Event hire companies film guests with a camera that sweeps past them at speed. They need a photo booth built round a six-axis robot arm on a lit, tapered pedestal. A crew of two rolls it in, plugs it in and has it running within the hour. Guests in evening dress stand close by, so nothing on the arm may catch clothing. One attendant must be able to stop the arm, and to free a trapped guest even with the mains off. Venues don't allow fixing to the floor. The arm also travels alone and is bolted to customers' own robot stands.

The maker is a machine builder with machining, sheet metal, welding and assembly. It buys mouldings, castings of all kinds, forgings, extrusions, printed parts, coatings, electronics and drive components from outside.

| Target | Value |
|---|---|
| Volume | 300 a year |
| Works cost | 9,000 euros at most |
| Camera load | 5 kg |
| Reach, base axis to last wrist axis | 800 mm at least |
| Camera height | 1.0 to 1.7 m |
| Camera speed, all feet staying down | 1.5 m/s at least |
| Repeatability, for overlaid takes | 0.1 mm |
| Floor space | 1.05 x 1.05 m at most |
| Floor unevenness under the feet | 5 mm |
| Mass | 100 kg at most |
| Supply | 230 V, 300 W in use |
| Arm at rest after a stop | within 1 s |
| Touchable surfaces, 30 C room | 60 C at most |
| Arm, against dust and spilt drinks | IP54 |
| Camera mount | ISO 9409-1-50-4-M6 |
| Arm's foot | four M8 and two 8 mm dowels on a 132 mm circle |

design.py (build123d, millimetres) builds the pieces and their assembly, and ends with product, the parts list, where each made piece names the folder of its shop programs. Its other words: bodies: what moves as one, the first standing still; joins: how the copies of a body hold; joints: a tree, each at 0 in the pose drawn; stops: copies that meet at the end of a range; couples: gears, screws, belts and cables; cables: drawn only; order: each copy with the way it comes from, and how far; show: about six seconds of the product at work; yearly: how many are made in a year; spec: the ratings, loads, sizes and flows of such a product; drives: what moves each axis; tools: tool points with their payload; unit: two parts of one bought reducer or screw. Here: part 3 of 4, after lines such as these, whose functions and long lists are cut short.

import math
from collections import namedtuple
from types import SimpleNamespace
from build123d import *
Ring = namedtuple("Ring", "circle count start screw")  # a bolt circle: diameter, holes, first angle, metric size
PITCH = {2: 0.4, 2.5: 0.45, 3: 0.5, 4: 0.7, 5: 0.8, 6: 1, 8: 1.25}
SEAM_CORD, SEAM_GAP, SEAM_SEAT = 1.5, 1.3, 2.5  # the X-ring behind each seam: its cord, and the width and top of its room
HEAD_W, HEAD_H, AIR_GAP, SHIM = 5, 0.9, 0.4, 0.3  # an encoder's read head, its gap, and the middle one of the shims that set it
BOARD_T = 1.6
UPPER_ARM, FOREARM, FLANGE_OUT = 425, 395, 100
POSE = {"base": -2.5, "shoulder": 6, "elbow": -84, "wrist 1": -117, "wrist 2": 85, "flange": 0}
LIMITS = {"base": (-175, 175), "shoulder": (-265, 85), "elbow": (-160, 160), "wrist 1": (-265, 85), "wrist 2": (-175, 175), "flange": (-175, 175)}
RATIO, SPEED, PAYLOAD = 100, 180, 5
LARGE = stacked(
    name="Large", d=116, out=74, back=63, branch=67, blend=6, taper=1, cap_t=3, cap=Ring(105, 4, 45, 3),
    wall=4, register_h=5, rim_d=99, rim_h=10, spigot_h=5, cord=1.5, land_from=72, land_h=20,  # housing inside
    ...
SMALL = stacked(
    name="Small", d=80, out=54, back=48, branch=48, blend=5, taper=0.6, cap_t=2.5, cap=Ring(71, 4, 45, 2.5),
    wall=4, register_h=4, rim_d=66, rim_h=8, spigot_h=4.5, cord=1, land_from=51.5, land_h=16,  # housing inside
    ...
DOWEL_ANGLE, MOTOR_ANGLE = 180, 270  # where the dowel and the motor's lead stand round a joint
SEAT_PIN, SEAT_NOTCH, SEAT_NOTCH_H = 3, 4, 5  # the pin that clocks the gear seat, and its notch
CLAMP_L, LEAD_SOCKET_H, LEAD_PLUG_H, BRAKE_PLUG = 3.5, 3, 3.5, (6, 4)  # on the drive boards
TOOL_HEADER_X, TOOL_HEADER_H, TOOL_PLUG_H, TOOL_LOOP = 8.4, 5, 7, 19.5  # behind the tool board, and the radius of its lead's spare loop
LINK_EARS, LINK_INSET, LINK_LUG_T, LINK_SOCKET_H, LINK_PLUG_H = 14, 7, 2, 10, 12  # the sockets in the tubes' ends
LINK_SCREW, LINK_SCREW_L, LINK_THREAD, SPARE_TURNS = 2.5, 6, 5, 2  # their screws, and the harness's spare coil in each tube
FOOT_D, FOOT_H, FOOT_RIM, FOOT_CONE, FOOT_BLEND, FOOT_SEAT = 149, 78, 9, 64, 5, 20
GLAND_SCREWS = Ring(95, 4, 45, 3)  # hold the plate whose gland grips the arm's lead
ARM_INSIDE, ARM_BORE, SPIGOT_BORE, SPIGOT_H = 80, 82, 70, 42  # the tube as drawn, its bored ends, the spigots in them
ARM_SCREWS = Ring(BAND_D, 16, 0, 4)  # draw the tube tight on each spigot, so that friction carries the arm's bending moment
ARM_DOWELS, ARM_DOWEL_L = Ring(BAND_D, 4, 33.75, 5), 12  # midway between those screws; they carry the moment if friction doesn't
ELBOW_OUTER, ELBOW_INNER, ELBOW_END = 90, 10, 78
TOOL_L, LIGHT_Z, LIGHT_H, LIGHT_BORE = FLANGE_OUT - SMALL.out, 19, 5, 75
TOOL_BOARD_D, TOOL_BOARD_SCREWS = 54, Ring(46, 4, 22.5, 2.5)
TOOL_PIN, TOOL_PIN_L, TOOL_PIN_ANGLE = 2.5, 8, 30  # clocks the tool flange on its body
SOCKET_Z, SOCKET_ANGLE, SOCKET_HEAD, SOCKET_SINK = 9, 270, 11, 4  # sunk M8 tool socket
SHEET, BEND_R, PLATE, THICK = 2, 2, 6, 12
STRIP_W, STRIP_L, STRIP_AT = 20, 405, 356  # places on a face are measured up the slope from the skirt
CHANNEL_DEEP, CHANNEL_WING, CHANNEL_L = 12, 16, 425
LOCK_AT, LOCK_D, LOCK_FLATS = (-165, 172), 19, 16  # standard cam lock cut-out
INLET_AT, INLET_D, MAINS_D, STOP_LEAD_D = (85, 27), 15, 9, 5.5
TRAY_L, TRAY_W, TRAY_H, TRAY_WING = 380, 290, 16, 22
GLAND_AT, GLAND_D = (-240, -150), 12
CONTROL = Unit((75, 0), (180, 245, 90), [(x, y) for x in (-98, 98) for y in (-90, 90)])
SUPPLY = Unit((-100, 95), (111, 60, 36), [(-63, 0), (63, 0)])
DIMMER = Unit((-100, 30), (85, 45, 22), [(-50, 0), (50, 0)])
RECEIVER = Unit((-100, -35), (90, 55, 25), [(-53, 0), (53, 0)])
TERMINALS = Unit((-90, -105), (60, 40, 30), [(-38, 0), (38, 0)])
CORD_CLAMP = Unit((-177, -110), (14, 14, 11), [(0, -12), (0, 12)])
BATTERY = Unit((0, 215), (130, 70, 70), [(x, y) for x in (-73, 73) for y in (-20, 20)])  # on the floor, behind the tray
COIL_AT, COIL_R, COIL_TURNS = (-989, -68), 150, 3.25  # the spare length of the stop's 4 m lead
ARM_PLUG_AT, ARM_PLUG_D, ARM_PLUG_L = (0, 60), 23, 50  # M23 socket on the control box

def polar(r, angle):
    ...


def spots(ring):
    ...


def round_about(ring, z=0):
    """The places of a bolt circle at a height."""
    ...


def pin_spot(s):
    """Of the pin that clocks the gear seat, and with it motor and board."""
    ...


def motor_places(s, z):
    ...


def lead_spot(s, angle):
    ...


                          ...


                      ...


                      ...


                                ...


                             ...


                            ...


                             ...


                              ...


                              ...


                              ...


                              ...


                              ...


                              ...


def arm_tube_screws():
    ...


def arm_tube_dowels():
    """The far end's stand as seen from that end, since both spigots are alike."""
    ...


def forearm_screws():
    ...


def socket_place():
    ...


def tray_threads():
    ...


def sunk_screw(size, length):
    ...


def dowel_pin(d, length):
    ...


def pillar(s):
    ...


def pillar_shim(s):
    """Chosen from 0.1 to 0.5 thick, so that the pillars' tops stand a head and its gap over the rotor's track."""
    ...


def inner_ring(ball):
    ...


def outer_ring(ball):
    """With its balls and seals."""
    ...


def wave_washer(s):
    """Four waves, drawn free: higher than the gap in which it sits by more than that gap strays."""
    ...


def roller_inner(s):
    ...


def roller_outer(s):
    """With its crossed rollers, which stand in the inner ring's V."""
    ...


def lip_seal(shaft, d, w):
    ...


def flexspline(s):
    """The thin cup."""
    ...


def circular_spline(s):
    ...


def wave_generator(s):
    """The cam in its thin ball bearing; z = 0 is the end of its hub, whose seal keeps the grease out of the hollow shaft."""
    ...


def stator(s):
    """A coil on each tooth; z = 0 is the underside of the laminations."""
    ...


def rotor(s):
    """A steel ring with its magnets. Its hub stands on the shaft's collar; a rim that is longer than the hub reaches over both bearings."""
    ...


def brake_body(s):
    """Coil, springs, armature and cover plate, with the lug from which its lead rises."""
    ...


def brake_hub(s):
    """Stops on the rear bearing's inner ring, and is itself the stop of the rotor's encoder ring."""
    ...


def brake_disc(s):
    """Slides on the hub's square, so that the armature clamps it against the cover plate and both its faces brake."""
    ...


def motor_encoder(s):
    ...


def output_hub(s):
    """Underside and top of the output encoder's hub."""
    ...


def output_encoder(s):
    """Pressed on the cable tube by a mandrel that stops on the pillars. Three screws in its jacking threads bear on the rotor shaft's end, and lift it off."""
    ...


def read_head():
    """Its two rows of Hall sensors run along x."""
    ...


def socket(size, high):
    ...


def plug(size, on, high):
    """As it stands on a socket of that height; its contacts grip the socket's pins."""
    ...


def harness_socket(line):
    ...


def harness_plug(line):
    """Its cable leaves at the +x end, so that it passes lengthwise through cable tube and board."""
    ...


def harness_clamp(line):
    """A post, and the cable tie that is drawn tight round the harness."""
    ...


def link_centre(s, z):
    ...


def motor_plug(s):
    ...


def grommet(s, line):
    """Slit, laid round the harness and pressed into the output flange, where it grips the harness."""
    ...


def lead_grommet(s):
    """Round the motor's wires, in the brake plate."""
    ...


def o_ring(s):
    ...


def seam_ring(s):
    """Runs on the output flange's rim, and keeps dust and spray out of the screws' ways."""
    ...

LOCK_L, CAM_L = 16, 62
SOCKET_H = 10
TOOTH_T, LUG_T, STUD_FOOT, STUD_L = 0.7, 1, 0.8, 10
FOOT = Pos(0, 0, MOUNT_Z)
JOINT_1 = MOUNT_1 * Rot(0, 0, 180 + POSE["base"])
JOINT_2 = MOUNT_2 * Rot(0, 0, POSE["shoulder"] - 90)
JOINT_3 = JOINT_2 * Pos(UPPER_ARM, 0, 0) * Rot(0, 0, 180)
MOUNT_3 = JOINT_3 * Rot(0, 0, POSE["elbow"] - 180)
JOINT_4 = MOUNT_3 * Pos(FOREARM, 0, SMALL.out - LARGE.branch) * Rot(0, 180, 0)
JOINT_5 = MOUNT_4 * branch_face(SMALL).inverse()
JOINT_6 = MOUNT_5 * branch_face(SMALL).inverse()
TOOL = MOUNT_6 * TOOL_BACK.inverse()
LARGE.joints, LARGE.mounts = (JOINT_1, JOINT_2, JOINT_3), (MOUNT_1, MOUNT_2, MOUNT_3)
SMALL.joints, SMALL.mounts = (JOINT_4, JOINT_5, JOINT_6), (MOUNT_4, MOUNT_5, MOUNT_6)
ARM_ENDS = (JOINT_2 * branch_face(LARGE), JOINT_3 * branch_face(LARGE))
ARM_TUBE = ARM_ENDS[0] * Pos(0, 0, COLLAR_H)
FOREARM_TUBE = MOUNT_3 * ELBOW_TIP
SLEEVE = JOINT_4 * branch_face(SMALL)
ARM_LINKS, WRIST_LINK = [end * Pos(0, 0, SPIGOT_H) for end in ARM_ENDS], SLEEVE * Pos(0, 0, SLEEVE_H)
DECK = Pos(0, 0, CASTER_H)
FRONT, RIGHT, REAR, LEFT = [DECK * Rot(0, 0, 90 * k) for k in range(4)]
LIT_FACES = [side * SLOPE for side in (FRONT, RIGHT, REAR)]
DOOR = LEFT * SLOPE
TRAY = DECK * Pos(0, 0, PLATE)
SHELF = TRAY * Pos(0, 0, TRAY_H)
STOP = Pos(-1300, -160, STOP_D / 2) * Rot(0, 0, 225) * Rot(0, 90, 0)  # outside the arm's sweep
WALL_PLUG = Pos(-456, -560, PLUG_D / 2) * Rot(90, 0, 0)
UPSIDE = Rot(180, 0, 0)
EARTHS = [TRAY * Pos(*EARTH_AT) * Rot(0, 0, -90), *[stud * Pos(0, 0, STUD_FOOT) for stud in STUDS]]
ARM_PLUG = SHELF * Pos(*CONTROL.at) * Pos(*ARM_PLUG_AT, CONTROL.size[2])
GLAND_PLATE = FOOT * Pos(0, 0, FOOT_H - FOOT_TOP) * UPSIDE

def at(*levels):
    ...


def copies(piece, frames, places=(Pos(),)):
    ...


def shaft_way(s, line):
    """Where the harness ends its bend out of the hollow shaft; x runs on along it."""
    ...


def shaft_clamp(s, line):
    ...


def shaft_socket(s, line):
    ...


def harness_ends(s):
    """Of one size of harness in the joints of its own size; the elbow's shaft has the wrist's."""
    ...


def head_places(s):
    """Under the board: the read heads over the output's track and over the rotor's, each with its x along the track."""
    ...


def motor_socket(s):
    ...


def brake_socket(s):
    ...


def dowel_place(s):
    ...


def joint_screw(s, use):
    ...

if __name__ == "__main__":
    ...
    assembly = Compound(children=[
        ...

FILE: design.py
        *copies(joint_screw(LARGE, "spline"), LARGE.joints, round_about(LARGE.spline, LARGE.case_z - LARGE.spline_sink)),  # Large spline screw
        *copies(make_large_rotor_shaft(), LARGE.joints, at(LARGE.shaft_z)),  # Large rotor shaft
        *copies(inner_ring(LARGE.ball), LARGE.joints, at(LARGE.front_z, LARGE.rear_z)),  # Large motor bearing inner
        *copies(outer_ring(LARGE.ball), LARGE.joints, at(LARGE.front_z, LARGE.rear_z)),  # Large motor bearing outer
        *copies(wave_washer(LARGE), LARGE.joints, at(LARGE.hub_z)),  # Large wave washer
        *copies(rotor(LARGE), LARGE.joints, at(LARGE.stack_z - 0.5)),  # Large rotor
        *copies(stator(LARGE), LARGE.joints, at(LARGE.stack_z)),  # Large stator
        *copies(make_large_brake_plate(), LARGE.joints, at(LARGE.plate_z)),  # Large brake plate
        *copies(lead_grommet(LARGE), LARGE.joints, [Pos(*lead_spot(LARGE, MOTOR_ANGLE), LARGE.plate_z)]),  # Large lead grommet
        *copies(joint_screw(LARGE, "plate"), LARGE.joints, round_about(LARGE.plate, LARGE.deck_z)),  # Large plate screw
        *copies(joint_screw(LARGE, "motor"), LARGE.joints, motor_places(LARGE, LARGE.deck_z)),  # Large motor screw
        *copies(brake_hub(LARGE), LARGE.joints, at(LARGE.hub_z)),  # Large brake hub
        *copies(brake_body(LARGE), LARGE.joints, at(LARGE.brake_z)),  # Large brake
        *copies(brake_disc(LARGE), LARGE.joints, at(LARGE.brake_z)),  # Large brake disc
        *copies(sunk_screw(LARGE.brake.screw, LARGE.lengths["brake"]), LARGE.joints, round_about(LARGE.brake, LARGE.brake_z + LARGE.brake_h)),  # Large brake screw
        *copies(motor_encoder(LARGE), LARGE.joints, at(LARGE.ring_z)),  # Large motor encoder ring
        *copies(output_encoder(LARGE), LARGE.mounts, at(LARGE.ring_z)),  # Large output encoder ring
        *copies(pillar_shim(LARGE), LARGE.joints, round_about(LARGE.pillar, LARGE.deck_z)),  # Large pillar shim
        *copies(pillar(LARGE), LARGE.joints, round_about(LARGE.pillar, LARGE.deck_z + SHIM)),  # Large pillar
        *copies(make_large_drive_board(), LARGE.joints, at(LARGE.board_z)),  # Large drive board
        *copies(joint_screw(LARGE, "board"), LARGE.joints, round_about(LARGE.pillar, LARGE.board_z + BOARD_T)),  # Large board screw
        *copies(read_head(), LARGE.joints, head_places(LARGE)),  # Large encoder read head
        *copies(harness_clamp(LARGE), LARGE.joints[:2], [shaft_clamp(LARGE, LARGE)]),  # Large harness clamp
        *copies(harness_socket(LARGE), harness_ends(LARGE)),  # Large harness socket
        *copies(harness_plug(LARGE), harness_ends(LARGE)),  # Large harness plug
        *copies(socket(motor_plug(LARGE), LEAD_SOCKET_H), LARGE.joints, [motor_socket(LARGE)]),  # Large motor socket
        *copies(plug(motor_plug(LARGE), LEAD_SOCKET_H, LEAD_PLUG_H), LARGE.joints, [motor_socket(LARGE)]),  # Large motor plug
        *copies(socket(BRAKE_PLUG, LEAD_SOCKET_H), LARGE.joints, [brake_socket(LARGE)]),  # Large brake socket
        *copies(plug(BRAKE_PLUG, LEAD_SOCKET_H, LEAD_PLUG_H), LARGE.joints, [brake_socket(LARGE)]),  # Large brake plug
        *copies(make_large_cap(), LARGE.joints, at(LARGE.top)),  # Large cap
        *copies(o_ring(LARGE), LARGE.joints, at(LARGE.top + LARGE.groove_deep / 2)),  # Large O-ring
        *copies(sunk_screw(LARGE.cap.screw, LARGE.lengths["cap"]), LARGE.joints, round_about(LARGE.cap, LARGE.length)),  # Large cap screw
        # The wrist's thinner harness begins at the elbow's board
        JOINT_3 * shaft_socket(LARGE, SMALL) * harness_socket(SMALL),  # Elbow socket-1
        JOINT_3 * shaft_socket(LARGE, SMALL) * harness_plug(SMALL),  # Elbow plug-1
        JOINT_3 * shaft_clamp(LARGE, SMALL) * harness_clamp(SMALL),  # Elbow clamp-1
        MOUNT_3 * grommet(LARGE, SMALL),  # Elbow grommet-1
        # Axes 4 to 6
        *copies(make_small_housing(), SMALL.joints),  # Small housing
        *copies(lip_seal(SMALL.hub_d, SMALL.seal_d, SMALL.seal_w), SMALL.joints, at(SMALL.web_z + 1)),  # Small lip seal
        *copies(seam_ring(SMALL), SMALL.joints, at(SEAM_SEAT - SEAM_CORD / 2)),  # Small seam ring
        *copies(dowel_pin(SEAT_PIN, SMALL.lengths["pin"]), SMALL.joints, [Pos(*pin_spot(SMALL), SMALL.relief_z + 0.5)]),  # Small seat pin
        *copies(make_small_output_flange(), SMALL.mounts),  # Small output flange
        *copies(make_small_cable_tube(), SMALL.mounts, at(SMALL.tube_z)),  # Small cable tube
        *copies(grommet(SMALL, SMALL), SMALL.mounts),  # Small grommet
        *copies(dowel_pin(SMALL.dowel, SMALL.lengths["dowel"]), SMALL.mounts, dowel_place(SMALL)),  # Small dowel
        *copies(joint_screw(SMALL, "mount"), SMALL.mounts, round_about(SMALL.mount, SMALL.land)),  # Small flange screw
        *copies(roller_inner(SMALL), SMALL.mounts, at(SMALL.roller_z)),  # Small output bearing inner
        *copies(roller_outer(SMALL), SMALL.joints, at(SMALL.roller_z)),  # Small output bearing outer
        *copies(make_small_gear_seat(), SMALL.joints, at(SMALL.cup_z)),  # Small gear seat
        *copies(joint_screw(SMALL, "race"), SMALL.joints, round_about(SMALL.race, SMALL.cup_z + SMALL.seat_land)),  # Small seat screw
        *copies(flexspline(SMALL), SMALL.mounts, at(SMALL.cup_z)),  # Small flexspline
        *copies(joint_screw(SMALL, "cup"), SMALL.mounts, round_about(SMALL.cup, SMALL.cup_z + SMALL.boss_t)),  # Small cup screw
        *copies(circular_spline(SMALL), SMALL.joints, at(SMALL.spline_z)),  # Small circular spline
        *copies(wave_generator(SMALL), SMALL.joints, at(SMALL.cam_z)),  # Small wave generator
        *copies(lip_seal(SMALL.tube_d, SMALL.tube_seal_d, SMALL.tube_seal_w), SMALL.joints, [Pos(0, 0, SMALL.cam_z + SMALL.tube_seal_w) * UPSIDE]),  # Small tube seal
        *copies(make_small_motor_case(), SMALL.joints, at(SMALL.case_z)),  # Small motor case
        *copies(joint_screw(SMALL, "spline"), SMALL.joints, round_about(SMALL.spline, SMALL.case_z - SMALL.spline_sink)),  # Small spline screw
        *copies(make_small_rotor_shaft(), SMALL.joints, at(SMALL.shaft_z)),  # Small rotor shaft
        *copies(inner_ring(SMALL.ball), SMALL.joints, at(SMALL.front_z, SMALL.rear_z)),  # Small motor bearing inner
        *copies(outer_ring(SMALL.ball), SMALL.joints, at(SMALL.front_z, SMALL.rear_z)),  # Small motor bearing outer
        *copies(wave_washer(SMALL), SMALL.joints, at(SMALL.hub_z)),  # Small wave washer
        *copies(rotor(SMALL), SMALL.joints, at(SMALL.stack_z - 0.5)),  # Small rotor
        *copies(stator(SMALL), SMALL.joints, at(SMALL.stack_z)),  # Small stator
        *copies(make_small_brake_plate(), SMALL.joints, at(SMALL.plate_z)),  # Small brake plate
        *copies(lead_grommet(SMALL), SMALL.joints, [Pos(*lead_spot(SMALL, MOTOR_ANGLE), SMALL.plate_z)]),  # Small lead grommet
        *copies(joint_screw(SMALL, "plate"), SMALL.joints, round_about(SMALL.plate, SMALL.deck_z)),  # Small plate screw
        *copies(joint_screw(SMALL, "motor"), SMALL.joints, motor_places(SMALL, SMALL.deck_z)),  # Small motor screw
        *copies(brake_hub(SMALL), SMALL.joints, at(SMALL.hub_z)),  # Small brake hub
        *copies(brake_body(SMALL), SMALL.joints, at(SMALL.brake_z)),  # Small brake
        *copies(brake_disc(SMALL), SMALL.joints, at(SMALL.brake_z)),  # Small brake disc
        *copies(sunk_screw(SMALL.brake.screw, SMALL.lengths["brake"]), SMALL.joints, round_about(SMALL.brake, SMALL.brake_z + SMALL.brake_h)),  # Small brake screw
        *copies(motor_encoder(SMALL), SMALL.joints, at(SMALL.ring_z)),  # Small motor encoder ring
        *copies(output_encoder(SMALL), SMALL.mounts, at(SMALL.ring_z)),  # Small output encoder ring
        *copies(pillar_shim(SMALL), SMALL.joints, round_about(SMALL.pillar, SMALL.deck_z)),  # Small pillar shim
        *copies(pillar(SMALL), SMALL.joints, round_about(SMALL.pillar, SMALL.deck_z + SHIM)),  # Small pillar
        *copies(make_small_drive_board(), SMALL.joints, at(SMALL.board_z)),  # Small drive board
        *copies(joint_screw(SMALL, "board"), SMALL.joints, round_about(SMALL.pillar, SMALL.board_z + BOARD_T)),  # Small board screw
        *copies(read_head(), SMALL.joints, head_places(SMALL)),  # Small encoder read head
        *copies(harness_clamp(SMALL), SMALL.joints, [shaft_clamp(SMALL, SMALL)]),  # Small harness clamp
        *copies(harness_socket(SMALL), harness_ends(SMALL)),  # Small harness socket
        *copies(harness_plug(SMALL), harness_ends(SMALL)),  # Small harness plug
        *copies(socket(motor_plug(SMALL), LEAD_SOCKET_H), SMALL.joints, [motor_socket(SMALL)]),  # Small motor socket
        *copies(plug(motor_plug(SMALL), LEAD_SOCKET_H, LEAD_PLUG_H), SMALL.joints, [motor_socket(SMALL)]),  # Small motor plug
        *copies(socket(BRAKE_PLUG, LEAD_SOCKET_H), SMALL.joints, [brake_socket(SMALL)]),  # Small brake socket
        *copies(plug(BRAKE_PLUG, LEAD_SOCKET_H, LEAD_PLUG_H), SMALL.joints, [brake_socket(SMALL)]),  # Small brake plug
        *copies(make_small_cap(), SMALL.joints, at(SMALL.top)),  # Small cap
        *copies(o_ring(SMALL), SMALL.joints, at(SMALL.top + SMALL.groove_deep / 2)),  # Small O-ring
        *copies(sunk_screw(SMALL.cap.screw, SMALL.lengths["cap"]), SMALL.joints, round_about(SMALL.cap, SMALL.length)),  # Small cap screw
    ])


# ================================================================ the product
ALUMINIUM, CAST, STEEL, SHAFT_STEEL = "aluminium 6061-T6", "aluminium A356", "mild steel S235", "steel C45"
GLOSS, SATIN = "#0b0b0d paint", "#242326 paint"
Z = (0, 0, 1)

# An axis: its size, which of that size it is, its frame, the link with the housing, the link on the output, and the way in which its angle counts
Drive = namedtuple("Drive", "name s n frame housing output way")
AXES = [Drive("base", LARGE, 1, JOINT_1, "shoulder link", "pedestal", 1), Drive("shoulder", LARGE, 2, JOINT_2, "upper arm", "shoulder link", 1),
        Drive("elbow", LARGE, 3, JOINT_3, "upper arm", "forearm", 1), Drive("wrist 1", SMALL, 1, JOINT_4, "forearm", "wrist 1 link", -1),
        Drive("wrist 2", SMALL, 2, JOINT_5, "wrist 1 link", "wrist 2 link", -1), Drive("flange", SMALL, 3, JOINT_6, "wrist 2 link", "tool end", -1)]
J1, J2, J3, J4, J5, J6 = AXES


def names(piece, first, last=None):
    return [f"{piece}-{k}" for k in (range(first, last + 1) if last else range(1, first + 1))]


AT_ELBOW = {"Large harness socket-6": "Elbow socket-1", "Large harness plug-6": "Elbow plug-1", "Large harness clamp-3": "Elbow clamp-1", "Large grommet-3": "Elbow grommet-1"}


def of(axis, *pieces):
    """The copies of these pieces that sit in one joint."""
    s = axis.s
    counts = {"flange screw": s.mount.count, "seat screw": s.race.count, "cup screw": s.cup.count, "spline screw": s.spline.count, "plate screw": s.plate.count,
              "brake screw": s.brake.count, "pillar": s.pillar.count, "pillar shim": s.pillar.count, "board screw": s.pillar.count, "cap screw": s.cap.count,
              "motor bearing inner": 2, "motor bearing outer": 2, "encoder read head": 2, "harness socket": 2, "harness plug": 2, "motor screw": len(s.motor_angles)}
    return [AT_ELBOW.get(name, name) for piece in pieces for each in [counts.get(piece, 1)] for name in names(f"{s.name} {piece}", (axis.n - 1) * each + 1, axis.n * each)]


def point(frame, *xyz):
    return [round(v, 3) for v in (frame * Pos(*xyz)).position]


def heading(frame, *xyz):
    return [round(v, 6) for v in ((frame * Pos(*xyz)).position - frame.position).normalized()]


def made(name, material, finish):
    return {name: {"folder": name.lower().replace(" ", "_"), "material": material, "finish": finish}}


def bought(name, what, finish=None, grams=None, **more):
    return {name: {"bought": what, **({"finish": finish} if finish else {}), **({"grams": grams} if grams else {}), **more}}


def thread(male, d, z0, z1, pitch=None, spot=(0, 0)):
    return {"male": male, "d": d, "pitch": pitch or PITCH[d], "from": [*spot, z0], "to": [*spot, z1]}


SHORT_LEGS = "1.5 mm reflow legs"  # they end inside the board, clear of the encoder rings


def harness_parts(line, amps, socket_name, plug_name, clamp_name):
    poles = f"2 power poles {amps} A and 3 poles 2 A"
    return {**bought(socket_name, f"keyed board socket, {poles}, {SHORT_LEGS}", "yellow plastic", 1), **bought(plug_name, f"keyed cable plug, {poles}", "yellow plastic", 1),
            **bought(clamp_name, f"solder-in cable anchor with its tie, for a {line.harness:g} mm cable, {SHORT_LEGS}", "white plastic", 0.3)}


def link_parts(name, amps):
    poles = f"2 power poles {amps} A and 3 poles 2 A"
    return {**bought(f"{name} socket", f"keyed panel socket with a screw lug, {poles}", "yellow plastic", 3), **bought(f"{name} plug", f"keyed latching cable plug, {poles}", "yellow plastic", 2)}


def gripping_grommet(name, s, line):
    return bought(name, f"slit rubber strain relief bush for a {line.harness:g} mm cable in a {s.tube_d - 2} mm hole", "black rubber", material="rubber NBR")

def joint_pieces(s, size, rating, newton_metres, amps, grams):
    n, screw = s.name, lambda use, ring: f"ISO4762 M{ring.screw}x{s.lengths[use]}"
    gear = f"strain wave reducer set, size {size}, {RATIO}:1, high-torque cup type with large bore" + (" and counterbored rigid ring" if s.spline_sink else "")
    rollers = f"crossed roller bearing {s.roller_bore}x{s.roller_d}x{s.roller_w} with mounting holes, sealed"
    motor = f"frameless servo motor {s.stator_d}x{s.stack}, 48 V {rating}, 3000 rpm, {s.slots} slots and {s.poles} poles, 10k NTC in the winding"
    brake = f"spring-applied disc brake {s.brake_d} mm, 48 V 5 W, {newton_metres} N m"
    return {
        **made(f"{n} housing", CAST, GLOSS), **made(f"{n} cap", ALUMINIUM, GLOSS), **made(f"{n} output flange", SHAFT_STEEL, "blackened steel"),
        **made(f"{n} cable tube", "stainless steel 304", "stainless steel"), **made(f"{n} gear seat", ALUMINIUM, "aluminium"),
        **made(f"{n} motor case", ALUMINIUM, "aluminium"), **made(f"{n} rotor shaft", SHAFT_STEEL, "blackened steel"),
        **made(f"{n} brake plate", ALUMINIUM, "aluminium"), **made(f"{n} drive board", "FR4", "green plastic"),
        **bought(f"{n} lip seal", f"rotary shaft seal {s.hub_d}x{s.seal_d}x{s.seal_w}", "black rubber", material="rubber NBR"),
        **bought(f"{n} tube seal", f"rotary shaft seal {s.tube_d}x{s.tube_seal_d}x{s.tube_seal_w}", "black rubber", material="rubber NBR"),
        **gripping_grommet(f"{n} grommet", s, s), **harness_parts(s, amps, f"{n} harness socket", f"{n} harness plug", f"{n} harness clamp"),
        **bought(f"{n} lead grommet", f"rubber sleeve grommet for a {s.lead_hole:g} mm hole", "black rubber", material="rubber NBR"),
        **bought(f"{n} O-ring", f"ORING {s.groove_d - s.cord:g}x{s.cord}", material="rubber NBR"),
        **bought(f"{n} seam ring", f"X-ring {s.flange_d}x{SEAM_CORD}, greased", "black rubber", material="rubber NBR"),
        **bought(f"{n} pillar shim", f"shim washer for M{s.pillar.screw}, {SHIM} thick, from a set of 0.1 to 0.5", "stainless steel", material="stainless steel 304"),
        **bought(f"{n} output bearing inner", rollers, "steel", grams[0]), **bought(f"{n} output bearing outer", rollers, "steel", grams[1]),
        **bought(f"{n} flexspline", gear, "steel", grams[2]), **bought(f"{n} circular spline", gear, "steel", grams[3]), **bought(f"{n} wave generator", gear, "steel", grams[4]),
        **bought(f"{n} stator", motor, "copper", grams[5]), **bought(f"{n} rotor", motor, "blackened steel", grams[6]),
        **bought(f"{n} brake", brake, "zinc steel", grams[7]), **bought(f"{n} brake disc", brake, "#4a3b30 plastic", grams[8]),
        **bought(f"{n} brake hub", f"square brake hub, {s.end_d + 2} across the flats, {s.end_d} mm D bore", "blackened steel", material=SHAFT_STEEL),
        **bought(f"{n} motor bearing inner", f"BEARING {s.ball.name}"), **bought(f"{n} motor bearing outer", f"BEARING {s.ball.name}"),
        **bought(f"{n} wave washer", f"bearing preload wave washer for a {s.ball.d} mm seat", "blackened steel", material="spring steel", flexible=True),
        **bought(f"{n} motor encoder ring", f"magnetic nonius encoder ring {s.outer_track[1]} mm on a hub, absolute, 17 bit", "#33302e plastic", grams[9]),
        **bought(f"{n} output encoder ring", f"magnetic nonius encoder ring {s.inner_track[1]} mm on a hub with three jacking threads, absolute, 19 bit", "#33302e plastic", grams[10],
                 threads=[thread(False, s.jack.screw, *output_hub(s), spot=spot) for spot in spots(s.jack)]),
        **bought(f"{n} encoder read head", f"two-track nonius encoder read head, DFN {HEAD_W}x{HEAD_W}x{HEAD_H}, 3.3 V, SPI", "black plastic", 0.2),
        **bought(f"{n} motor socket", f"keyed board socket, 3 poles {amps} A and 2 signal poles", "yellow plastic", 0.5),
        **bought(f"{n} motor plug", f"keyed cable plug, 3 poles {amps} A and 2 signal poles", "yellow plastic", 0.5),
        **bought(f"{n} brake socket", "keyed board socket, 2 poles 2 A", "white plastic", 0.15), **bought(f"{n} brake plug", "keyed cable plug, 2 poles 2 A", "white plastic", 0.15),
        **bought(f"{n} pillar", f"hexagon pillar M{s.pillar.screw}x{s.pillar_h}, male and female", "brass", material="brass C360",
                 threads=[thread(True, s.pillar.screw, 0, -s.plate_t), thread(False, s.pillar.screw, s.pillar_h, s.pillar_h - 7)]),
        **bought(f"{n} dowel", f"ISO2338 {s.dowel}x{s.lengths['dowel']}"), **bought(f"{n} flange screw", screw("mount", s.mount)),
        **bought(f"{n} seat screw", screw("race", s.race)), **bought(f"{n} cup screw", screw("cup", s.cup)), **bought(f"{n} spline screw", screw("spline", s.spline)),
        **bought(f"{n} plate screw", screw("plate", s.plate)), **bought(f"{n} motor screw", screw("motor", s.plate)), **bought(f"{n} board screw", screw("board", s.pillar)),
        **bought(f"{n} brake screw", f"ISO10642 M{s.brake.screw}x{s.lengths['brake']}"), **bought(f"{n} seat pin", f"ISO2338 {SEAT_PIN}x{s.lengths['pin']}"),
        **bought(f"{n} cap screw", f"ISO10642 M{s.cap.screw}x{s.lengths['cap']}", "blackened steel")}


CASTER, HINGE_UNIT, CAM_LOCK = "levelling caster GD-60F, 250 kg", "concealed weld-on torque hinge, all steel, 90 degrees, 1 N m", "cam lock 19 mm, quarter turn"
STOP_UNIT = "emergency stop handle, latching, two normally closed contacts 24 V, with axis selector and guarded two-channel hold-to-run button"
PIECES = {
    **made("Handle panel", STEEL, GLOSS), **made("Light panel", STEEL, GLOSS), **made("Door panel", STEEL, GLOSS), **made("Top plate", STEEL, GLOSS),
    **made("Gusset", STEEL, GLOSS), **made("Light channel", STEEL, GLOSS), **made("Door", STEEL, GLOSS), **made("Door stop", STEEL, GLOSS),
    **made("Floor", STEEL, GLOSS), **made("Outrigger", STEEL, SATIN), **made("Outrigger tip", STEEL, SATIN), **made("Tie bar", STEEL, SATIN), **made("Tray", STEEL, "zinc steel"),
    **bought("Light strip", "addressable RGB LED strip in an opal silicone body, 20 x 405, 12 V 6 W", "#c828ff plastic", 110, material="silicone"),
    **bought("Handle", "snap-in recessed handle 110 x 56", "#303032 plastic", 45, material="ABS"),
    **bought("Hinge frame leaf", HINGE_UNIT, GLOSS, 95, material=STEEL), **bought("Hinge door leaf", HINGE_UNIT, GLOSS, 15, material=STEEL),
    **bought("Lock body", CAM_LOCK, "chrome", 22, threads=[thread(True, LOCK_D, 0, -LOCK_L, 1)]),
    **bought("Lock barrel", CAM_LOCK, "chrome", 14, threads=[thread(False, 4, -LOCK_L - 2.2, -LOCK_L + 5.8)]),
    **bought("Lock nut", "lock nut M19x1", "zinc steel", 5, threads=[thread(False, LOCK_D, 0, -4, 1)]),
    **bought("Lock cam", "cranked cam for a cam lock, 62 mm", "zinc steel", 18),
    **bought("Cam screw", "washer head screw M4x6", "zinc steel", 2, threads=[thread(True, 4, 0, -6)]),
    **bought("Key", "key with a plastic bow", "black plastic", 6), **bought("Key ring", "split key ring 20 mm", "blackened steel", 1, material="spring steel"),
    **bought("Cord grip", "snap-in grommet for a 9 mm cord", "black plastic", 3, material="PA6"), **bought("Gland", "GLAND M12", "black plastic"),
    **bought("Cord clamp", "strain relief saddle for a 9 mm cord", "white plastic", 2, material="PA6"),
    **bought("Caster plate", CASTER, "blackened steel", 190), **bought("Caster body", CASTER, "#e2dcc6 paint", 235), **bought("Caster wheel", CASTER, "black plastic", 50),
    **bought("Caster thumbwheel", CASTER, "#b3202c plastic", 60), **bought("Caster pad", CASTER, "#1a1a1a plastic", 100), **bought("Caster axle", CASTER, "zinc steel", 15),
    **bought("Control box", "robot control box, 230 V in, 48 V 1000 W out, with timed two-channel safety relay, contactor, 2 A control rail, brake chopper, battery input and brake release input",
             "dark grey paint", 4000, threads=[thread(True, ARM_PLUG_D, CONTROL.size[2], CONTROL.size[2] + SOCKET_H, 1, ARM_PLUG_AT)]),
    **bought("Arm plug", "keyed circular plug M23, 2 power poles 30 A and 3 poles 2 A", "zinc steel", 70, threads=[thread(False, ARM_PLUG_D, 2, SOCKET_H, 1)]),
    **bought("Buffer battery", "DC buffer module 48 V 96 Wh 20 A, LiFePO4, with charger, fuse, protection and thermistor", "dark grey paint", 1100), **bought("Battery screw", "ISO7380 M4x8"),
    **bought("Light supply", "enclosed power supply 230 V to 12 V 36 W", "aluminium", 250), **bought("Light controller", "addressable LED controller 12 V, three outputs", "white plastic", 60),
    **bought("Receiver", "wireless receiver with Ethernet port, 12 V 5 W", "black plastic", 90),
    **bought("Mains terminals", "covered mains terminal block with switch and 10 A fuse, 230 V", "grey plastic", 70),
    **bought("Earth lug", "ring terminal M6 for two earth wires", "brass", 3, material="copper"), **bought("Earth washer", "toothed lock washer DIN 6798 A M6", "zinc steel", 0.4),
    **bought("Earth stud", "weld stud ISO 13918 PT M6x10", "copper", 2.3, material=STEEL, threads=[thread(True, 6, STUD_FOOT, STUD_L)]),
    **bought("Stop handle", STOP_UNIT, "yellow plastic", 130), **bought("Stop button", STOP_UNIT, "red plastic", 20),
    **bought("Axis selector", STOP_UNIT, "black plastic", 12), **bought("Release button", STOP_UNIT, "blue plastic", 8),
    **bought("Mains plug", "earthed mains plug 230 V 16 A", "black plastic", 50),
    **bought("Tie bar screw", "ISO10642 M6x14", "stainless steel"), **bought("Outrigger screw", "ISO4762 M6x14"), **bought("Corner screw", "ISO4762 M6x20"),
    **bought("Caster screw", "ISO7380 M6x10"), **bought("Tray screw", "ISO7380 M6x8"), **bought("Earth screw", "ISO7380 M6x8"), **bought("Unit screw", "ISO7380 M4x6"),
    **bought("Tray nut", "CLINCH M4"), **bought("Earth nut", "ISO4032 M6"),
    **made("Foot", ALUMINIUM, GLOSS), **made("Arm spigot", ALUMINIUM, "aluminium"), **made("Collar", ALUMINIUM, "aluminium"), **made("Upper arm tube", ALUMINIUM, GLOSS),
    **made("Elbow", CAST, GLOSS), **made("Forearm tube", ALUMINIUM, GLOSS), **made("Wrist sleeve", ALUMINIUM, "aluminium"), **made("Tool body", ALUMINIUM, GLOSS),
    **made("Light ring", "acrylic", "#cfe0ff plastic"), **made("Tool flange", ALUMINIUM, "aluminium"), **made("Tool board", "FR4", "green plastic"),
    **made("Gland plate", STEEL, "zinc steel"), **bought("Gland plate screw", "ISO4762 M3x8"),
    **bought("Gland nut", "gland lock nut M12x1.5", "black plastic", 1, material="PA6", threads=[thread(False, GLAND_D, 0, 5, 1.5)]),
    **bought("Foot dowel", "ISO2338 8x20"), **bought("Foot screw", "ISO4762 M8x30", "stainless steel"),
    **bought("Arm dowel", f"ISO2338 {ARM_DOWELS.screw}x{ARM_DOWEL_L}"),
    **bought("Spigot dowel", "ISO2338 4x10"), **bought("Spigot screw", "ISO4762 M4x12"), **bought("Upper arm screw", "ISO10642 M4x12", "blackened steel"),
    **bought("Sleeve dowel", "ISO2338 3x8"), **bought("Sleeve screw", "ISO4762 M3x10"), **bought("Forearm screw", "ISO10642 M4x10", "blackened steel"),
    **bought("Tool board screw", "ISO4762 M2.5x5"), **bought("Tool flange screw", "ISO4762 M2.5x16", "blackened steel"),
    **bought("Tool header", "keyed board socket, 2 power poles 10 A and 3 poles 2 A", "yellow plastic", 1), **bought("Tool dowel", f"ISO2338 {TOOL_PIN}x{TOOL_PIN_L}"),
    **bought("Tool plug", "keyed straight cable plug, 2 power poles 10 A and 3 poles 2 A", "yellow plastic", 1),
    **bought("Tool inlet", "keyed board socket, 2 power poles 10 A and 3 poles 2 A", "yellow plastic", 1),
    **bought("Tool inlet plug", "keyed cable plug, 2 power poles 10 A and 3 poles 2 A", "yellow plastic", 1),
    **link_parts("Upper arm", 30), **link_parts("Forearm", 10), **bought("Socket screw", f"ISO4762 M{LINK_SCREW}x{LINK_SCREW_L}"),
    **harness_parts(SMALL, 10, "Elbow socket", "Elbow plug", "Elbow clamp"), **gripping_grommet("Elbow grommet", LARGE, SMALL),
    **bought("Tool socket", "M8 panel socket, 4 poles, 24 V 1.5 A", "blackened steel", 5, threads=[thread(True, 8, 0, -10, 1)]),
    **joint_pieces(LARGE, 25, "500 W, 1.6 N m continuous at stall", 2.2, 30, (310, 280, 90, 165, 190, 480, 270, 205, 8, 30, 13)),
    **joint_pieces(SMALL, 14, "150 W", 0.3, 10, (55, 100, 20, 40, 45, 130, 45, 65, 2, 11, 5))}

HOUSED = ("housing", "lip seal", "seam ring", "pillar shim", "seat pin", "output bearing outer", "gear seat", "seat screw", "circular spline", "motor case", "spline screw", "motor bearing outer",
          "wave washer", "stator", "brake plate", "lead grommet", "plate screw", "motor screw", "brake", "brake screw", "pillar", "drive board", "board screw", "encoder read head",
          "harness clamp", "harness socket", "harness plug", "motor socket", "motor plug", "brake socket", "brake plug", "cap", "O-ring", "cap screw")
DRIVEN = ("output flange", "cable tube", "grommet", "dowel", "flange screw", "output bearing inner", "flexspline", "cup screw", "output encoder ring")
SPINNING = ("rotor shaft", "rotor", "motor bearing inner", "wave generator", "tube seal", "brake hub", "brake disc", "motor encoder ring")
SOLDERED = ("harness clamp", "harness socket", "motor socket", "brake socket")
LINKS = {
    "pedestal": ["Foot-1"], "shoulder link": [],
    "upper arm": [*names("Arm spigot", 2), *names("Spigot dowel", 2), *names("Spigot screw", 16), *names("Collar", 2), "Upper arm tube-1", *names("Upper arm screw", 2 * ARM_SCREWS.count),
                  *names("Arm dowel", 2 * ARM_DOWELS.count), *names("Upper arm socket", 2), *names("Upper arm plug", 2), *names("Socket screw", 4)],
    "forearm": ["Elbow-1", "Forearm tube-1", *names("Forearm screw", 6), "Wrist sleeve-1", "Sleeve dowel-1", *names("Sleeve screw", 6),
                "Forearm socket-1", "Forearm plug-1", *names("Socket screw", 5, 6)],
    "wrist 1 link": [], "wrist 2 link": [],
    "tool end": ["Tool body-1", "Light ring-1", "Tool board-1", *names("Tool board screw", TOOL_BOARD_SCREWS.count), "Tool inlet-1", "Tool inlet plug-1", "Tool header-1", "Tool plug-1",
                 "Tool socket-1", "Tool dowel-1", "Tool flange-1", *names("Tool flange screw", 8)]}
BODIES = {
    **{link: own + [c for a in AXES if a.housing == link for c in of(a, *HOUSED)] + [c for a in AXES if a.output == link for c in of(a, *DRIVEN)] for link, own in LINKS.items()},
    **{f"{a.name} rotor": of(a, *SPINNING) for a in AXES},
    "door": ["Door-1", *names("Hinge door leaf", 2), "Lock body-1", "Lock nut-1", "Earth stud-2", "Earth washer-3", "Earth lug-3", "Earth nut-2"],
    "latch": ["Lock barrel-1", "Lock cam-1", "Cam screw-1", *names("Key", 2), "Key ring-1"]}


def joint_joins(a, mount):
    """Glue is retaining compound, and is used only inside the motor, on the bench. The front bearing is fast in case and on shaft, and takes the gear's thrust both ways."""
    pairs = [("cable tube", "output flange", "press"), ("grommet", "output flange", "press"), ("lip seal", "housing", "press"), ("seam ring", "housing", "press"),
             ("seat pin", "housing", "press"), ("lead grommet", "brake plate", "press"),
             ("rotor", "rotor shaft", "glue"), ("stator", "motor case", "glue"), ("wave generator", "rotor shaft", "press"),
             ("tube seal", "wave generator", "press"), ("motor bearing inner", "rotor shaft", "press"),
             ("brake hub", "rotor shaft", "press"), ("motor encoder ring", "rotor shaft", "press"), ("output encoder ring", "cable tube", "press"),
             *[(piece, "drive board", "solder") for piece in ("encoder read head", *SOLDERED)]]
    plugs = zip(of(a, "harness plug", "motor plug", "brake plug"), of(a, "harness socket", "motor socket", "brake socket"))
    return [[copy, *of(a, other), how] for piece, other, how in pairs for copy in of(a, piece)] + [[*pair, "press"] for pair in plugs] + [
        [*of(a, "dowel"), mount, "press"], [of(a, "motor bearing outer")[0], *of(a, "motor case"), "glue"]]


PANELS = ["Handle panel-1", "Light panel-1", "Handle panel-2", "Door panel-1"]
MOUNTS = ["Foot-1", "Large housing-1", "Elbow-1", "Small housing-2", "Small housing-3", "Tool body-1"]
JOINS = [
    # MIG seams, ground flush outside; the gussets are welded while screwed to the floor, channels and door stops are spot welded, the studs stud welded
    *[[PANELS[k], PANELS[k - 1], "weld"] for k in range(4)], *[["Top plate-1", panel_copy, "weld"] for panel_copy in PANELS],
    *[[f"Gusset-{k + 1}", PANELS[(k + side) % 4], "weld"] for k in range(4) for side in (1, 2)],
    *[[f"Light channel-{k + 1}", PANELS[k], "weld"] for k in range(3)], *[[copy, "Door panel-1", "weld"] for copy in names("Door stop", 2)],
    ["Earth stud-1", "Door panel-1", "weld"], ["Earth stud-2", "Door-1", "weld"],
    *[[leaf, "Door panel-1", "weld"] for leaf in names("Hinge frame leaf", 2)], *[[leaf, "Door-1", "weld"] for leaf in names("Hinge door leaf", 2)],
    *[[f"Outrigger tip-{k}", f"Outrigger-{k}", "weld"] for k in range(1, 5)],  # a fillet above and one below
    *[[f"Light strip-{k}", f"Light channel-{k}", "glue"] for k in range(1, 4)], *[[f"Handle-{k}", f"Handle panel-{k}", "snap"] for k in (1, 2)],
    ["Cord grip-1", "Door panel-1", "snap"], ["Key-1", "Lock barrel-1", "rests"], *[["Key ring-1", copy, "linked"] for copy in names("Key", 2)],
    *[[nut, "Tray-1", "press"] for nut in names("Tray nut", len(tray_threads()))], *[[dowel, "Top plate-1", "press"] for dowel in names("Foot dowel", 2)],
    ["Spigot dowel-1", "Large housing-2", "press"], ["Spigot dowel-2", "Large housing-3", "press"], ["Sleeve dowel-1", "Small housing-1", "press"],
    *[[f"Arm dowel-{4 * n + k}", f"Arm spigot-{n + 1}", "press"] for n in (0, 1) for k in range(1, 5)],
    ["Forearm tube-1", "Elbow-1", "weld"],  # TIG, ground flush
    ["Light ring-1", "Tool body-1", "glue"],  # clear silicone, which seals the windows
    ["Tool inlet-1", "Tool board-1", "solder"], ["Tool header-1", "Tool board-1", "solder"], ["Tool dowel-1", "Tool body-1", "press"],
    ["Tool inlet plug-1", "Tool inlet-1", "press"], ["Tool plug-1", "Tool header-1", "press"], ["Forearm plug-1", "Forearm socket-1", "press"],
    *[[f"Upper arm plug-{k}", f"Upper arm socket-{k}", "press"] for k in (1, 2)],
    *[join for a, mount in zip(AXES, MOUNTS) for join in joint_joins(a, mount)]]


def hinge(name, on, moves, frame, way=Z, **more):
    return {"name": name, "type": "hinge", "on": on, "moves": moves, "at": point(frame, 0, 0, 0), "axis": heading(frame, *way), **more}


def axis_joints(a):
    inner, outer = sorted((a.housing, a.output), key=list(LINKS).index)
    return [hinge(a.name, inner, outer, a.frame, (0, 0, a.way), range=[limit - POSE[a.name] for limit in LIMITS[a.name]]),
            hinge(f"{a.name} rotor", a.housing, f"{a.name} rotor", a.frame * Pos(0, 0, a.s.stack_z), (0, 0, a.way if inner == a.housing else -a.way))]


def put(copies_, frame=Pos(), travel=60, way=Z, **more):
    return {"put": copies_, "from": heading(frame, *way), "travel": travel, **more}


def group(name, *steps):
    return {"group": name, "steps": list(steps)}


def radially(copies_, frame, places):
    return [put([copy], frame * place, 30) for copy, place in zip(copies_, places)]


def joint_order(a):
    """The joint is built, greased, shut and run in on the bench, with the harness in its shaft. Turned until its flange screws stand in their ways (every 45 or 60 degrees),
    it is screwed to its link from the cap's end by a long straight driver, and comes off the same way with gear, motor, encoders and board in place.
    The housing's land has thermal paste, and each screw thread locker, which also seals the threads that go through web and branch, and the cap screws' heads."""
    far, back = a.s.length + 20, (0, 0, -1)
    down = lambda *pieces: put(of(a, *pieces), a.frame, far)
    up = lambda *pieces: put(of(a, *pieces), a.frame, far, back)
    built = lambda name, way=Z: put([f"@{a.name} {name}"], a.frame, far, way)
    front, rear = zip(of(a, "motor bearing inner"), of(a, "motor bearing outer"))
    return [
        group(f"{a.name} joint", {"put": of(a, "housing")}, up("seat pin"), up("seam ring"), down("lip seal"), down("output bearing inner", "output bearing outer"),
              down("gear seat"), down("seat screw"), down("circular spline"), down("spline screw"),
              group(f"{a.name} output", {"put": of(a, "output flange")}, down("cable tube")), built("output", back), down("flexspline"), down("cup screw"),
              group(f"{a.name} shaft", {"put": of(a, "rotor shaft")}, down("rotor"), put(list(front), a.frame, far, back), put(list(rear), a.frame, far)),
              group(f"{a.name} motor", {"put": of(a, "motor case")}, down("stator"), built("shaft"), up("wave generator"), up("tube seal"),
                    down("wave washer"), down("brake plate"), down("lead grommet"), down("plate screw"),
                    down("brake hub"), down("brake", "brake disc"), down("brake screw"), down("motor encoder ring"), down("pillar shim"), down("pillar")),
              built("motor"), down("motor screw"), down("output encoder ring"),
              group(f"{a.name} board", {"put": of(a, "drive board")}, up("encoder read head"), down(*SOLDERED)), built("board"), down("board screw"),
              put([of(a, "harness plug")[1], *of(a, "motor plug", "brake plug")], a.frame, far), up("grommet")),
        down("dowel"), built("joint"), down("flange screw")]


def cap_order(a):
    """The lead through the branch is drawn up past the board's flat, in full view, as its joint or spigot goes on; only then is it plugged, and the cap put on."""
    return [put(of(a, "harness plug")[:1], a.frame), group(f"{a.name} cap", {"put": of(a, "cap")}, put(of(a, "O-ring"), a.frame, way=(0, 0, -1))),
            put([f"@{a.name} cap"], a.frame), put(of(a, "cap screw"), a.frame)]


def arm_end_order(n):
    """The tube's harness is plugged while the tube stands a hand's breadth off, on the spare length of its coil."""
    end = ARM_ENDS[n - 1]
    return [put([f"Spigot dowel-{n}"], end), put([f"Arm spigot-{n}"], end), put(names("Spigot screw", 8 * n - 7, 8 * n), end), put([f"Collar-{n}"], end),
            put([f"Upper arm socket-{n}"], end), put(names("Socket screw", 2 * n - 1, 2 * n), end), put([f"Upper arm plug-{n}"], end)]


INWARD = (0, 0, -1)
CASTER_PARTS = ("plate", "body", "wheel", "axle", "thumbwheel", "pad")
ORDER = [
    {"put": ["Floor-1"]},
    *[step for k in range(1, 5) for step in (
        group(f"leg {k}", {"put": [f"Outrigger-{k}"]}, put([f"Outrigger tip-{k}"])), put([f"@leg {k}"], way=INWARD))],
    put(names("Outrigger screw", 8), way=INWARD), put(names("Tie bar", 4), way=INWARD), put(names("Tie bar screw", 8)),
    *[put([f"Caster {part}-{k}" for part in CASTER_PARTS], travel=120, way=INWARD) for k in range(1, 5)], put(names("Caster screw", 16), travel=120, way=INWARD),
    put(["Gland-1"], travel=120, way=INWARD), put(["Earth washer-1"]), put(["Earth lug-1"]), put(["Earth screw-1"]),
    group("tray", {"put": ["Tray-1"]}, put(names("Tray nut", len(tray_threads())), way=INWARD)), put(["@tray"]), put(names("Tray screw", 4)),
    put(["Control box-1", "Light supply-1", "Light controller-1", "Receiver-1", "Mains terminals-1", "Cord clamp-1"], travel=120),
    put(names("Unit screw", len(tray_threads())), travel=120), put(["Arm plug-1"]), put(["Buffer battery-1"], travel=120), put(names("Battery screw", len(BATTERY.holes)), travel=120),
    *[group(f"face {k + 1}", {"put": [PANELS[k]]}, put([f"Light channel-{k + 1}"], LIT_FACES[k], way=INWARD)) for k in range(3)],
    group("face 4", {"put": ["Door panel-1"]}, put(names("Door stop", 2), DOOR, way=INWARD), put(["Door-1"], DOOR), put(names("Earth stud", 2), DOOR, way=INWARD),
          *[put([f"Hinge frame leaf-{k}", f"Hinge door leaf-{k}"], DOOR, way=INWARD) for k in (1, 2)]),
    # The shell is coated, with its door, between the welding and the light strips
    group("shell", {"put": ["Top plate-1"]}, *[put([f"@face {k + 1}"], side, 400, (0, -1, 0)) for k, side in ((1, RIGHT), (3, LEFT), (0, FRONT), (2, REAR))],
          put(names("Gusset", 4), way=INWARD),
          *[put([f"Light strip-{k + 1}"], LIT_FACES[k]) for k in range(3)], put(["Handle-1"], LIT_FACES[0]), put(["Handle-2"], LIT_FACES[2]), put(["Cord grip-1"], DOOR),
          put(["Lock body-1", "Lock barrel-1"], DOOR),
          *[{"put": [copy], "path": [list(Vector(heading(DOOR, *INWARD)) * 40), [0, 0, -300]]}
            for copy in ("Lock nut-1", "Lock cam-1", "Cam screw-1", *names("Earth washer", 2, 3), *names("Earth lug", 2, 3), *names("Earth nut", 2))],
          put(names("Key", 2), DOOR), {"put": ["Key ring-1"], "in_place": "opened"}),
    put(["@shell"], travel=200), put(names("Corner screw", 8), travel=120, way=INWARD),
    group("gland plate", {"put": ["Gland plate-1"]}, put(["Gland-2"], GLAND_PLATE), put(["Gland nut-1"])),
    group("foot", {"put": ["Foot-1"]}, put(["@gland plate"], GLAND_PLATE, 100), put(names("Gland plate screw", GLAND_SCREWS.count), GLAND_PLATE, 100)),
    put(names("Foot dowel", 2)), put(["@foot"]), put(names("Foot screw", 4), travel=100),
    *joint_order(J1), *joint_order(J2), *cap_order(J1), *arm_end_order(1), *cap_order(J2), put(["Upper arm tube-1"], ARM_TUBE),
    *radially(names("Arm dowel", 4), ARM_TUBE, arm_tube_dowels()),
    *radially(names("Upper arm screw", ARM_SCREWS.count), ARM_TUBE, arm_tube_screws()),
    group("tool board", {"put": ["Tool board-1"]}, put(["Tool inlet-1"], TOOL), put(["Tool header-1"], TOOL, way=INWARD), put(["Tool plug-1"], TOOL, way=INWARD)),
    group("wrist", {"put": ["Tool body-1"]}, put(["Tool socket-1"], TOOL * socket_place()[0]), put(["@tool board"], TOOL), put(names("Tool board screw", TOOL_BOARD_SCREWS.count), TOOL),
          *joint_order(J6), put(["Tool inlet plug-1"], TOOL),
          put(["Light ring-1"], TOOL), put(["Tool dowel-1"], TOOL), put(["Tool flange-1"], TOOL), put(names("Tool flange screw", 8), TOOL),
          *joint_order(J5), *cap_order(J6), *joint_order(J4), *cap_order(J5),
          put(["Sleeve dowel-1"], SLEEVE), put(["Wrist sleeve-1"], SLEEVE), put(names("Sleeve screw", 6), SLEEVE),
          put(["Forearm socket-1"], SLEEVE), put(names("Socket screw", 5, 6), SLEEVE), *cap_order(J4), put(["Forearm plug-1"], SLEEVE)),
    group("forearm", {"put": ["Elbow-1"]}, put(["Forearm tube-1"], FOREARM_TUBE), *joint_order(J3), *arm_end_order(2), *cap_order(J3)),
    put(["@forearm"], ARM_TUBE), *radially(names("Arm dowel", 5, 8), ARM_TUBE, arm_tube_dowels()[4:]),
    *radially(names("Upper arm screw", ARM_SCREWS.count + 1, 2 * ARM_SCREWS.count), ARM_TUBE, arm_tube_screws()[ARM_SCREWS.count:]),
    put(["@wrist"], FOREARM_TUBE), *radially(names("Forearm screw", 6), FOREARM_TUBE, forearm_screws()),
    # Sealant now goes round the outer seams of collars and tubes, and over the arm dowels
    put(["Stop handle-1", "Stop button-1", "Axis selector-1", "Release button-1"]), put(["Mains plug-1"])]


def way(body, frame, *rows):
    """Points of a cable, each a place and a direction in the frame."""
    return [[body, point(frame, *row[:3]), heading(frame, *row[3:])] for row in rows]


def backward(points):
    return [[body, place, [-v for v in direction]] for body, place, direction in reversed(points)]


def through_shaft(a):
    """From the flange's grommet up the cable tube, where the harness twists, and through the clamp to its plug on the board."""
    line = SMALL if a is J3 else a.s
    return way(a.output, a.frame, (0, 0, a.s.tube_z, *Z)) + way(a.housing, a.frame * shaft_way(a.s, line), (-line.bend, 0, line.rise - line.bend, *Z),
                                                                (0, 0, line.rise, 1, 0, 0), (CLAMP_L + 1, 0, line.rise, 1, 0, 0))


def through_branch(a):
    """From the board's other plug down past the motor, and out along the branch."""
    s, k = a.s, math.sqrt(0.5)
    top = s.board_z + BOARD_T + s.rise
    side, x1, z1 = s.case_d / 2 + 3.5, s.plug_x + k * s.bend, top - (1 - k) * s.bend
    x2 = side - (1 - k) * s.bend
    z2 = z1 - (x2 - x1)
    return way(a.housing, a.frame, (s.plug_x, 0, top, 1, 0, 0), (x1, 0, z1, 1, 0, -1), (x2, 0, z2, 1, 0, -1), (side, 0, z2 - k * s.bend, *INWARD),
               (side, 0, s.out + s.bend, *INWARD), (side + s.bend, 0, s.out, 1, 0, 0))


def cable(d, finish, *ways):
    return {"d": d, "finish": finish, "through": [p for points in ways for p in points]}


def joint_leads(a):
    """The motor's three phases, its thermistor's two wires and the brake's two fan out, rise round the board's edge and turn in to their plugs; they bend aside while the board goes in."""
    s = a.s
    start, top, through = lead_spot(s, 0)[0], s.board_z + BOARD_T + LEAD_SOCKET_H + LEAD_PLUG_H / 2, (s.plate_z - 1, s.deck_z + 1)
    bundles = ((spots(Ring(0.6 * s.motor_lead, 3, 0, 0)), s.motor_lead / 2, 2.2, "orange rubber", MOTOR_ANGLE, through),
               ([polar(0.44 * s.motor_lead, angle) for angle in (-60, 60)], s.motor_lead / 5, 3, "white rubber", MOTOR_ANGLE, through),
               (spots(Ring(1.2, 2, 90, 0)), 1, 2.2, "blue rubber", s.brake_angle, (s.deck_z + 4,)))
    return [cable(d, finish, way(a.housing, a.frame * Rot(0, 0, angle), *[(start + x, y, z, *Z) for z in levels],
                                 (s.lead_r, fan * y, top - s.lead_bend, *Z), (s.lead_r - s.lead_bend, fan * y, top, -1, 0, 0)))
            for wires, d, fan, finish, angle, levels in bundles for x, y in wires]


def to_link(a, link):
    """A joint's short lead, from its board to the back of the socket in the tube's mouth."""
    return cable(a.s.harness, "black rubber", through_branch(a), way(a.housing, link * link_centre(a.s, 0), (0, 0, 0, *Z)))


def spare_coil(body, s, link, length):
    """From a plug's back along its tube: two loose turns, which let the tube be drawn 200 mm off with the plug still in."""
    r, start, sweep = s.link_x - LINK_INSET, LINK_SOCKET_H + LINK_PLUG_H, 2 * math.pi * SPARE_TURNS
    turned = lambda t: math.degrees(sweep * (t - math.sin(2 * math.pi * t) / (2 * math.pi)))
    return [p for t in (k / 20 for k in range(21))
            for p in way(body, link * Rot(0, 0, turned(t)), (r, 0, start + t * length, 0, r * sweep * (1 - math.cos(2 * math.pi * t)), length))]


def tool_lead():
    """From the tool socket half round the pocket, so that the board lifts out of the body with the plug still in."""
    inside, bend = SMALL.d / 2 - SOCKET_SINK - 10, 7.5
    loop = [p for angle in (225, 180, 135, 90) for p in way("tool end", TOOL * Rot(0, 0, angle), (TOOL_LOOP, 0, SOCKET_Z, 0, -1, 0))]
    return cable(2.5, "grey rubber", way("tool end", TOOL, (0, -inside, SOCKET_Z, 0, 1, 0), (-bend, bend - inside, SOCKET_Z, -1, 0.15, 0)), loop,
                 way("tool end", TOOL, *[(TOOL_HEADER_X, y, SOCKET_Z, 0, -1, 0) for y in (TOOL_LOOP - TOOL_HEADER_X, SMALL.plug[0] / 2)]))


def spare_lead():
    """Coiled on the floor, each turn on the one before."""
    turns = [k / 8 for k in range(round(8 * COIL_TURNS) + 1)]
    return [p for t in turns for p in way("pedestal", Pos(*COIL_AT) * Rot(0, 0, 45 + 360 * t), (COIL_R, 0, 3 + (STOP_LEAD_D + 0.5) * t, 0, 1, 0))]


def on_tray(*rows):
    return way("pedestal", SHELF, *rows)


def lid(unit, x=0, y=0):
    return unit.at[0] + x, unit.at[1] + y, unit.size[2]


def wall(unit, side, y, z):
    return unit.at[0] + side * unit.size[0] / 2, y, z


def strip_lead(face, x):
    end, deep = STRIP_AT - STRIP_L / 2, -SHEET - CHANNEL_DEEP / 2
    return cable(4, "white rubber", on_tray((*lid(DIMMER, x), *Z), (*lid(DIMMER, x)[:2], 90, *Z)),
                 way("pedestal", face, (0, 190, -150, 0, -0.6, 1), (0, 110, -45, 0, 0, 1), (0, end - 15, deep, 0, 1, 0), (0, end, deep, 0, 1, 0)))


FLOOR = Pos()
ELBOW_BEND = SMALL.d / 2 + ELBOW_INNER
COIL_L = UPPER_ARM - 2 * (LARGE.branch + SPIGOT_H + LINK_SOCKET_H + LINK_PLUG_H)  # from plug to plug in the upper arm
TOOL_RISE = LIGHT_Z + BOARD_T + SMALL.rise
LUG = (13, 0, TOOTH_T + 6)  # where the wires leave a ring terminal

# Rails
#   230 V, 10 A: plug, grommet, cord clamp, mains terminals (switch and fuse in the live core), then control box and light supply; earth goes to the lugs on floor, shell and door.
#   The arm carries only 48 V, and is earthed through its foot screws.
#   Motor rail, 48 V, 20 A: from the control box through its contactor, on 2 x 1.5 mm2 ETFE to the elbow's board; from there through a 10 A fuse on 2 x 0.75 mm2 to the wrist,
#   and through a 2 A fuse into the tool board. In the joints it feeds nothing but the bridges. The box's brake chopper lies on the arm's side of the contactor,
#   works from the rail itself and holds it under 54 V; the boards' diodes begin at 57 V and take only spikes; capacitors are for 80 V and more.
#   Control rail, 48 V, fused 2 A: from the control box through two safety relay contacts in series, or through the release relay's two, on a 0.25 mm2 core. It is the only supply
#   of the brakes (0.1 A each), and of the 12 V and 3.3 V that each drive board makes for its gate drivers and logic; no part leads from the motor rail to it, so a falling arm can't feed it.
#   Buffer, 48 V, 20 A: the battery floats on the box's supply, ahead of contactor and relays; without mains it carries the stop, and then the brake release for some hours.
#   The harness is plugged from board to board and at the tubes' mouths, and is clamped on both sides of each length that twists. It is five loose cores in a sleeve, drawn as one round cable
#   24 V, 1.5 A: made on the tool board, for the tool socket.
#   12 V, 3 A: from the light supply to the light controller, its three strips, and the receiver.
# Drivers and inputs
#   Motors: the three-phase bridge on each joint's board (25 A peak on axes 1 to 3, 5 A on 4 to 6), by the orange wires.
#   Thermistors: one in each winding, by the white wires, and one beside each bridge, to the same board. The controller slows the arm from 70 C in a winding or 80 C at a bridge,
#   and 10 C higher sets the brakes and rests the motors; the land holds the motor case within 5 C of the housing, so that the skin stays under 60 C.
#   Brakes: between the control rail and a low-side switch on the same board, by the blue wires. A diode and a 30 V suppressor across each coil close it in 30 ms (15 in the wrist).
#   Encoders: two read heads under each board, on its SPI bus; both are absolute. The rotor's commutates from power-up and gives the fine position, the output's tells the rotor's turn.
#   The boards and the tool board share the harness's CAN pair, each on its own crystal. The receiver has an Ethernet lead to the box.
#   Stop button: two channels to the box's safety relay, by the thin floor lead. It is a category 1 stop: the drives stand after 0.65 s at most, set the brakes, and hold 0.1 s more.
#   At 0.8 s the relay opens contactor and control rail, whatever the software does. A mains failure starts the same stop, on the battery.
#   If the control rail goes first (its fuse, a cut core), a capacitor behind a diode keeps gate drivers and logic alive for 100 ms (30 in the wrist), and they brake until the brakes grip.
#   Brake release: selector and hold-to-run button in the stop handle, by the same lead. With the stop latched or the mains off, the button closes the control rail alone from the battery;
#   the contactor stays open. The chosen axis shorts its winding and opens its brake, so that one person can push it; the loaded shoulder sinks at 5 deg/s at most. Letting go opens the rail.
CABLES = [
    cable(LARGE.harness, "black rubber", way("pedestal", ARM_PLUG, (0, 0, ARM_PLUG_L, *Z)), way("pedestal", FOOT, (0, 0, -200, *Z), (0, 0, FOOT_H, *Z)), through_shaft(J1)),
    cable(LARGE.harness, "black rubber", through_branch(J1), through_shaft(J2)),
    to_link(J2, ARM_LINKS[0]), cable(LARGE.harness, "black rubber", spare_coil("upper arm", LARGE, ARM_LINKS[0], COIL_L)), to_link(J3, ARM_LINKS[1]),
    cable(SMALL.harness, "black rubber", backward(through_shaft(J3)),
          way("forearm", MOUNT_3, (0, 0, ELBOW_BEND - LARGE.branch, *INWARD), (ELBOW_BEND, 0, -LARGE.branch, 1, 0, 0)),
          backward(spare_coil("forearm", SMALL, WRIST_LINK, COIL_L))), to_link(J4, WRIST_LINK),
    cable(SMALL.harness, "black rubber", backward(through_shaft(J4)), backward(through_branch(J5))),
    cable(SMALL.harness, "black rubber", backward(through_shaft(J5)), backward(through_branch(J6))),
    cable(SMALL.harness, "black rubber", backward(through_shaft(J6)), way("tool end", TOOL, (0, 0, TOOL_RISE - SMALL.bend, *Z), (SMALL.bend, 0, TOOL_RISE, 1, 0, 0))),
    tool_lead(),
    *[lead for a in AXES for lead in joint_leads(a)],
    cable(MAINS_D, "black rubber", way("pedestal", WALL_PLUG, (0, 0, 0, *INWARD)),
          way("pedestal", FLOOR, (-447, -430, 5, 0.1, 1, 0), (-430, -352, 30, 0.35, 0.65, 0.67), (-404, -310, 76, 0.35, 0.72, 0.6), (-382, -250, 108, 0.33, 0.86, 0.38),
              (-358, -190, 134, 0.35, 0.86, 0.36), (-336, -128, 152, 0.3, 0.95, 0.1)),
          way("pedestal", DOOR * Pos(*INLET_AT), (0, 0, 3, *INWARD), (0, 0, -16, *INWARD)),
          on_tray(*[(*wall(CORD_CLAMP, side, CORD_CLAMP.at[1], MAINS_D / 2), 1, 0, 0) for side in (-1, 1)], (*wall(TERMINALS, -1, CORD_CLAMP.at[1], 18), 1, 0, 0))),
    cable(7, "black rubber", on_tray((*wall(TERMINALS, 1, -105, 18), 1, 0, 0), (*wall(CONTROL, -1, -105, 18), 1, 0, 0))),
    cable(6, "black rubber", on_tray((*lid(TERMINALS, -20), *Z), (-150, -5, 80, 0, 1, 0), (*lid(SUPPLY, -40), *INWARD))),
    cable(4, "red rubber", on_tray((-100, SUPPLY.at[1] - SUPPLY.size[1] / 2, 12, 0, -1, 0), (-100, DIMMER.at[1] + DIMMER.size[1] / 2, 12, 0, -1, 0))),
    cable(4, "red rubber", on_tray((*lid(SUPPLY, 40), *Z), (-55, 30, 65, 0, -1, 0), (*lid(RECEIVER, 35), *INWARD))),
    cable(5, "blue rubber", on_tray((*wall(RECEIVER, 1, -35, 14), 1, 0, 0), (*wall(CONTROL, -1, -35, 14), 1, 0, 0))),
    cable(7, "red rubber", way("pedestal", TRAY * Pos(*BATTERY.at), (30, -BATTERY.size[1] / 2, TRAY_H + 35, 0, -1, 0)),
          on_tray((BATTERY.at[0] + 30, CONTROL.size[1] / 2, 35, 0, -1, 0))),
    *[strip_lead(face, x) for face, x in zip(LIT_FACES, (-20, 20, 0))],
    cable(3, "green rubber", on_tray((*wall(TERMINALS, -1, -92, 18), -1, 0, 0)), way("pedestal", EARTHS[0], (*LUG, *INWARD))),
    cable(3, "green rubber", way("pedestal", EARTHS[0], (*LUG, *Z)), way("pedestal", EARTHS[1], (*LUG, *INWARD))),
    cable(3, "green rubber", way("pedestal", EARTHS[1], (*LUG, *Z)), way("pedestal", FLOOR, (-200, -130, 190, 0.1, -0.8, 0.6)), way("door", EARTHS[2], (*LUG, *INWARD))),
    cable(STOP_LEAD_D, "black rubber", on_tray((*wall(CONTROL, -1, -115, 40), -1, 0, 0), (-110, -138, 22, -1, -0.2, -0.1), (-212, GLAND_AT[1], 18, -1, 0, 0)),
          way("pedestal", DECK * Pos(*GLAND_AT), (0, 0, 12, *INWARD), (0, 0, -24, *INWARD)),
          way("pedestal", FLOOR, (-310, -170, 3, -1, -0.1, 0), (-403, -178, 3, -1, 0, 0), (-498, -173, 3, -1, -0.05, 0), (-591, -188, 3, -1, 0, 0), (-665, -174, 3, -1, 0.5, 0),
              (-741, -112, 3, -1, 1, 0), (-812, -36, 3, -1, 1.1, 0)), spare_lead(), way("pedestal", STOP, (0, 0, 0, *Z)))]
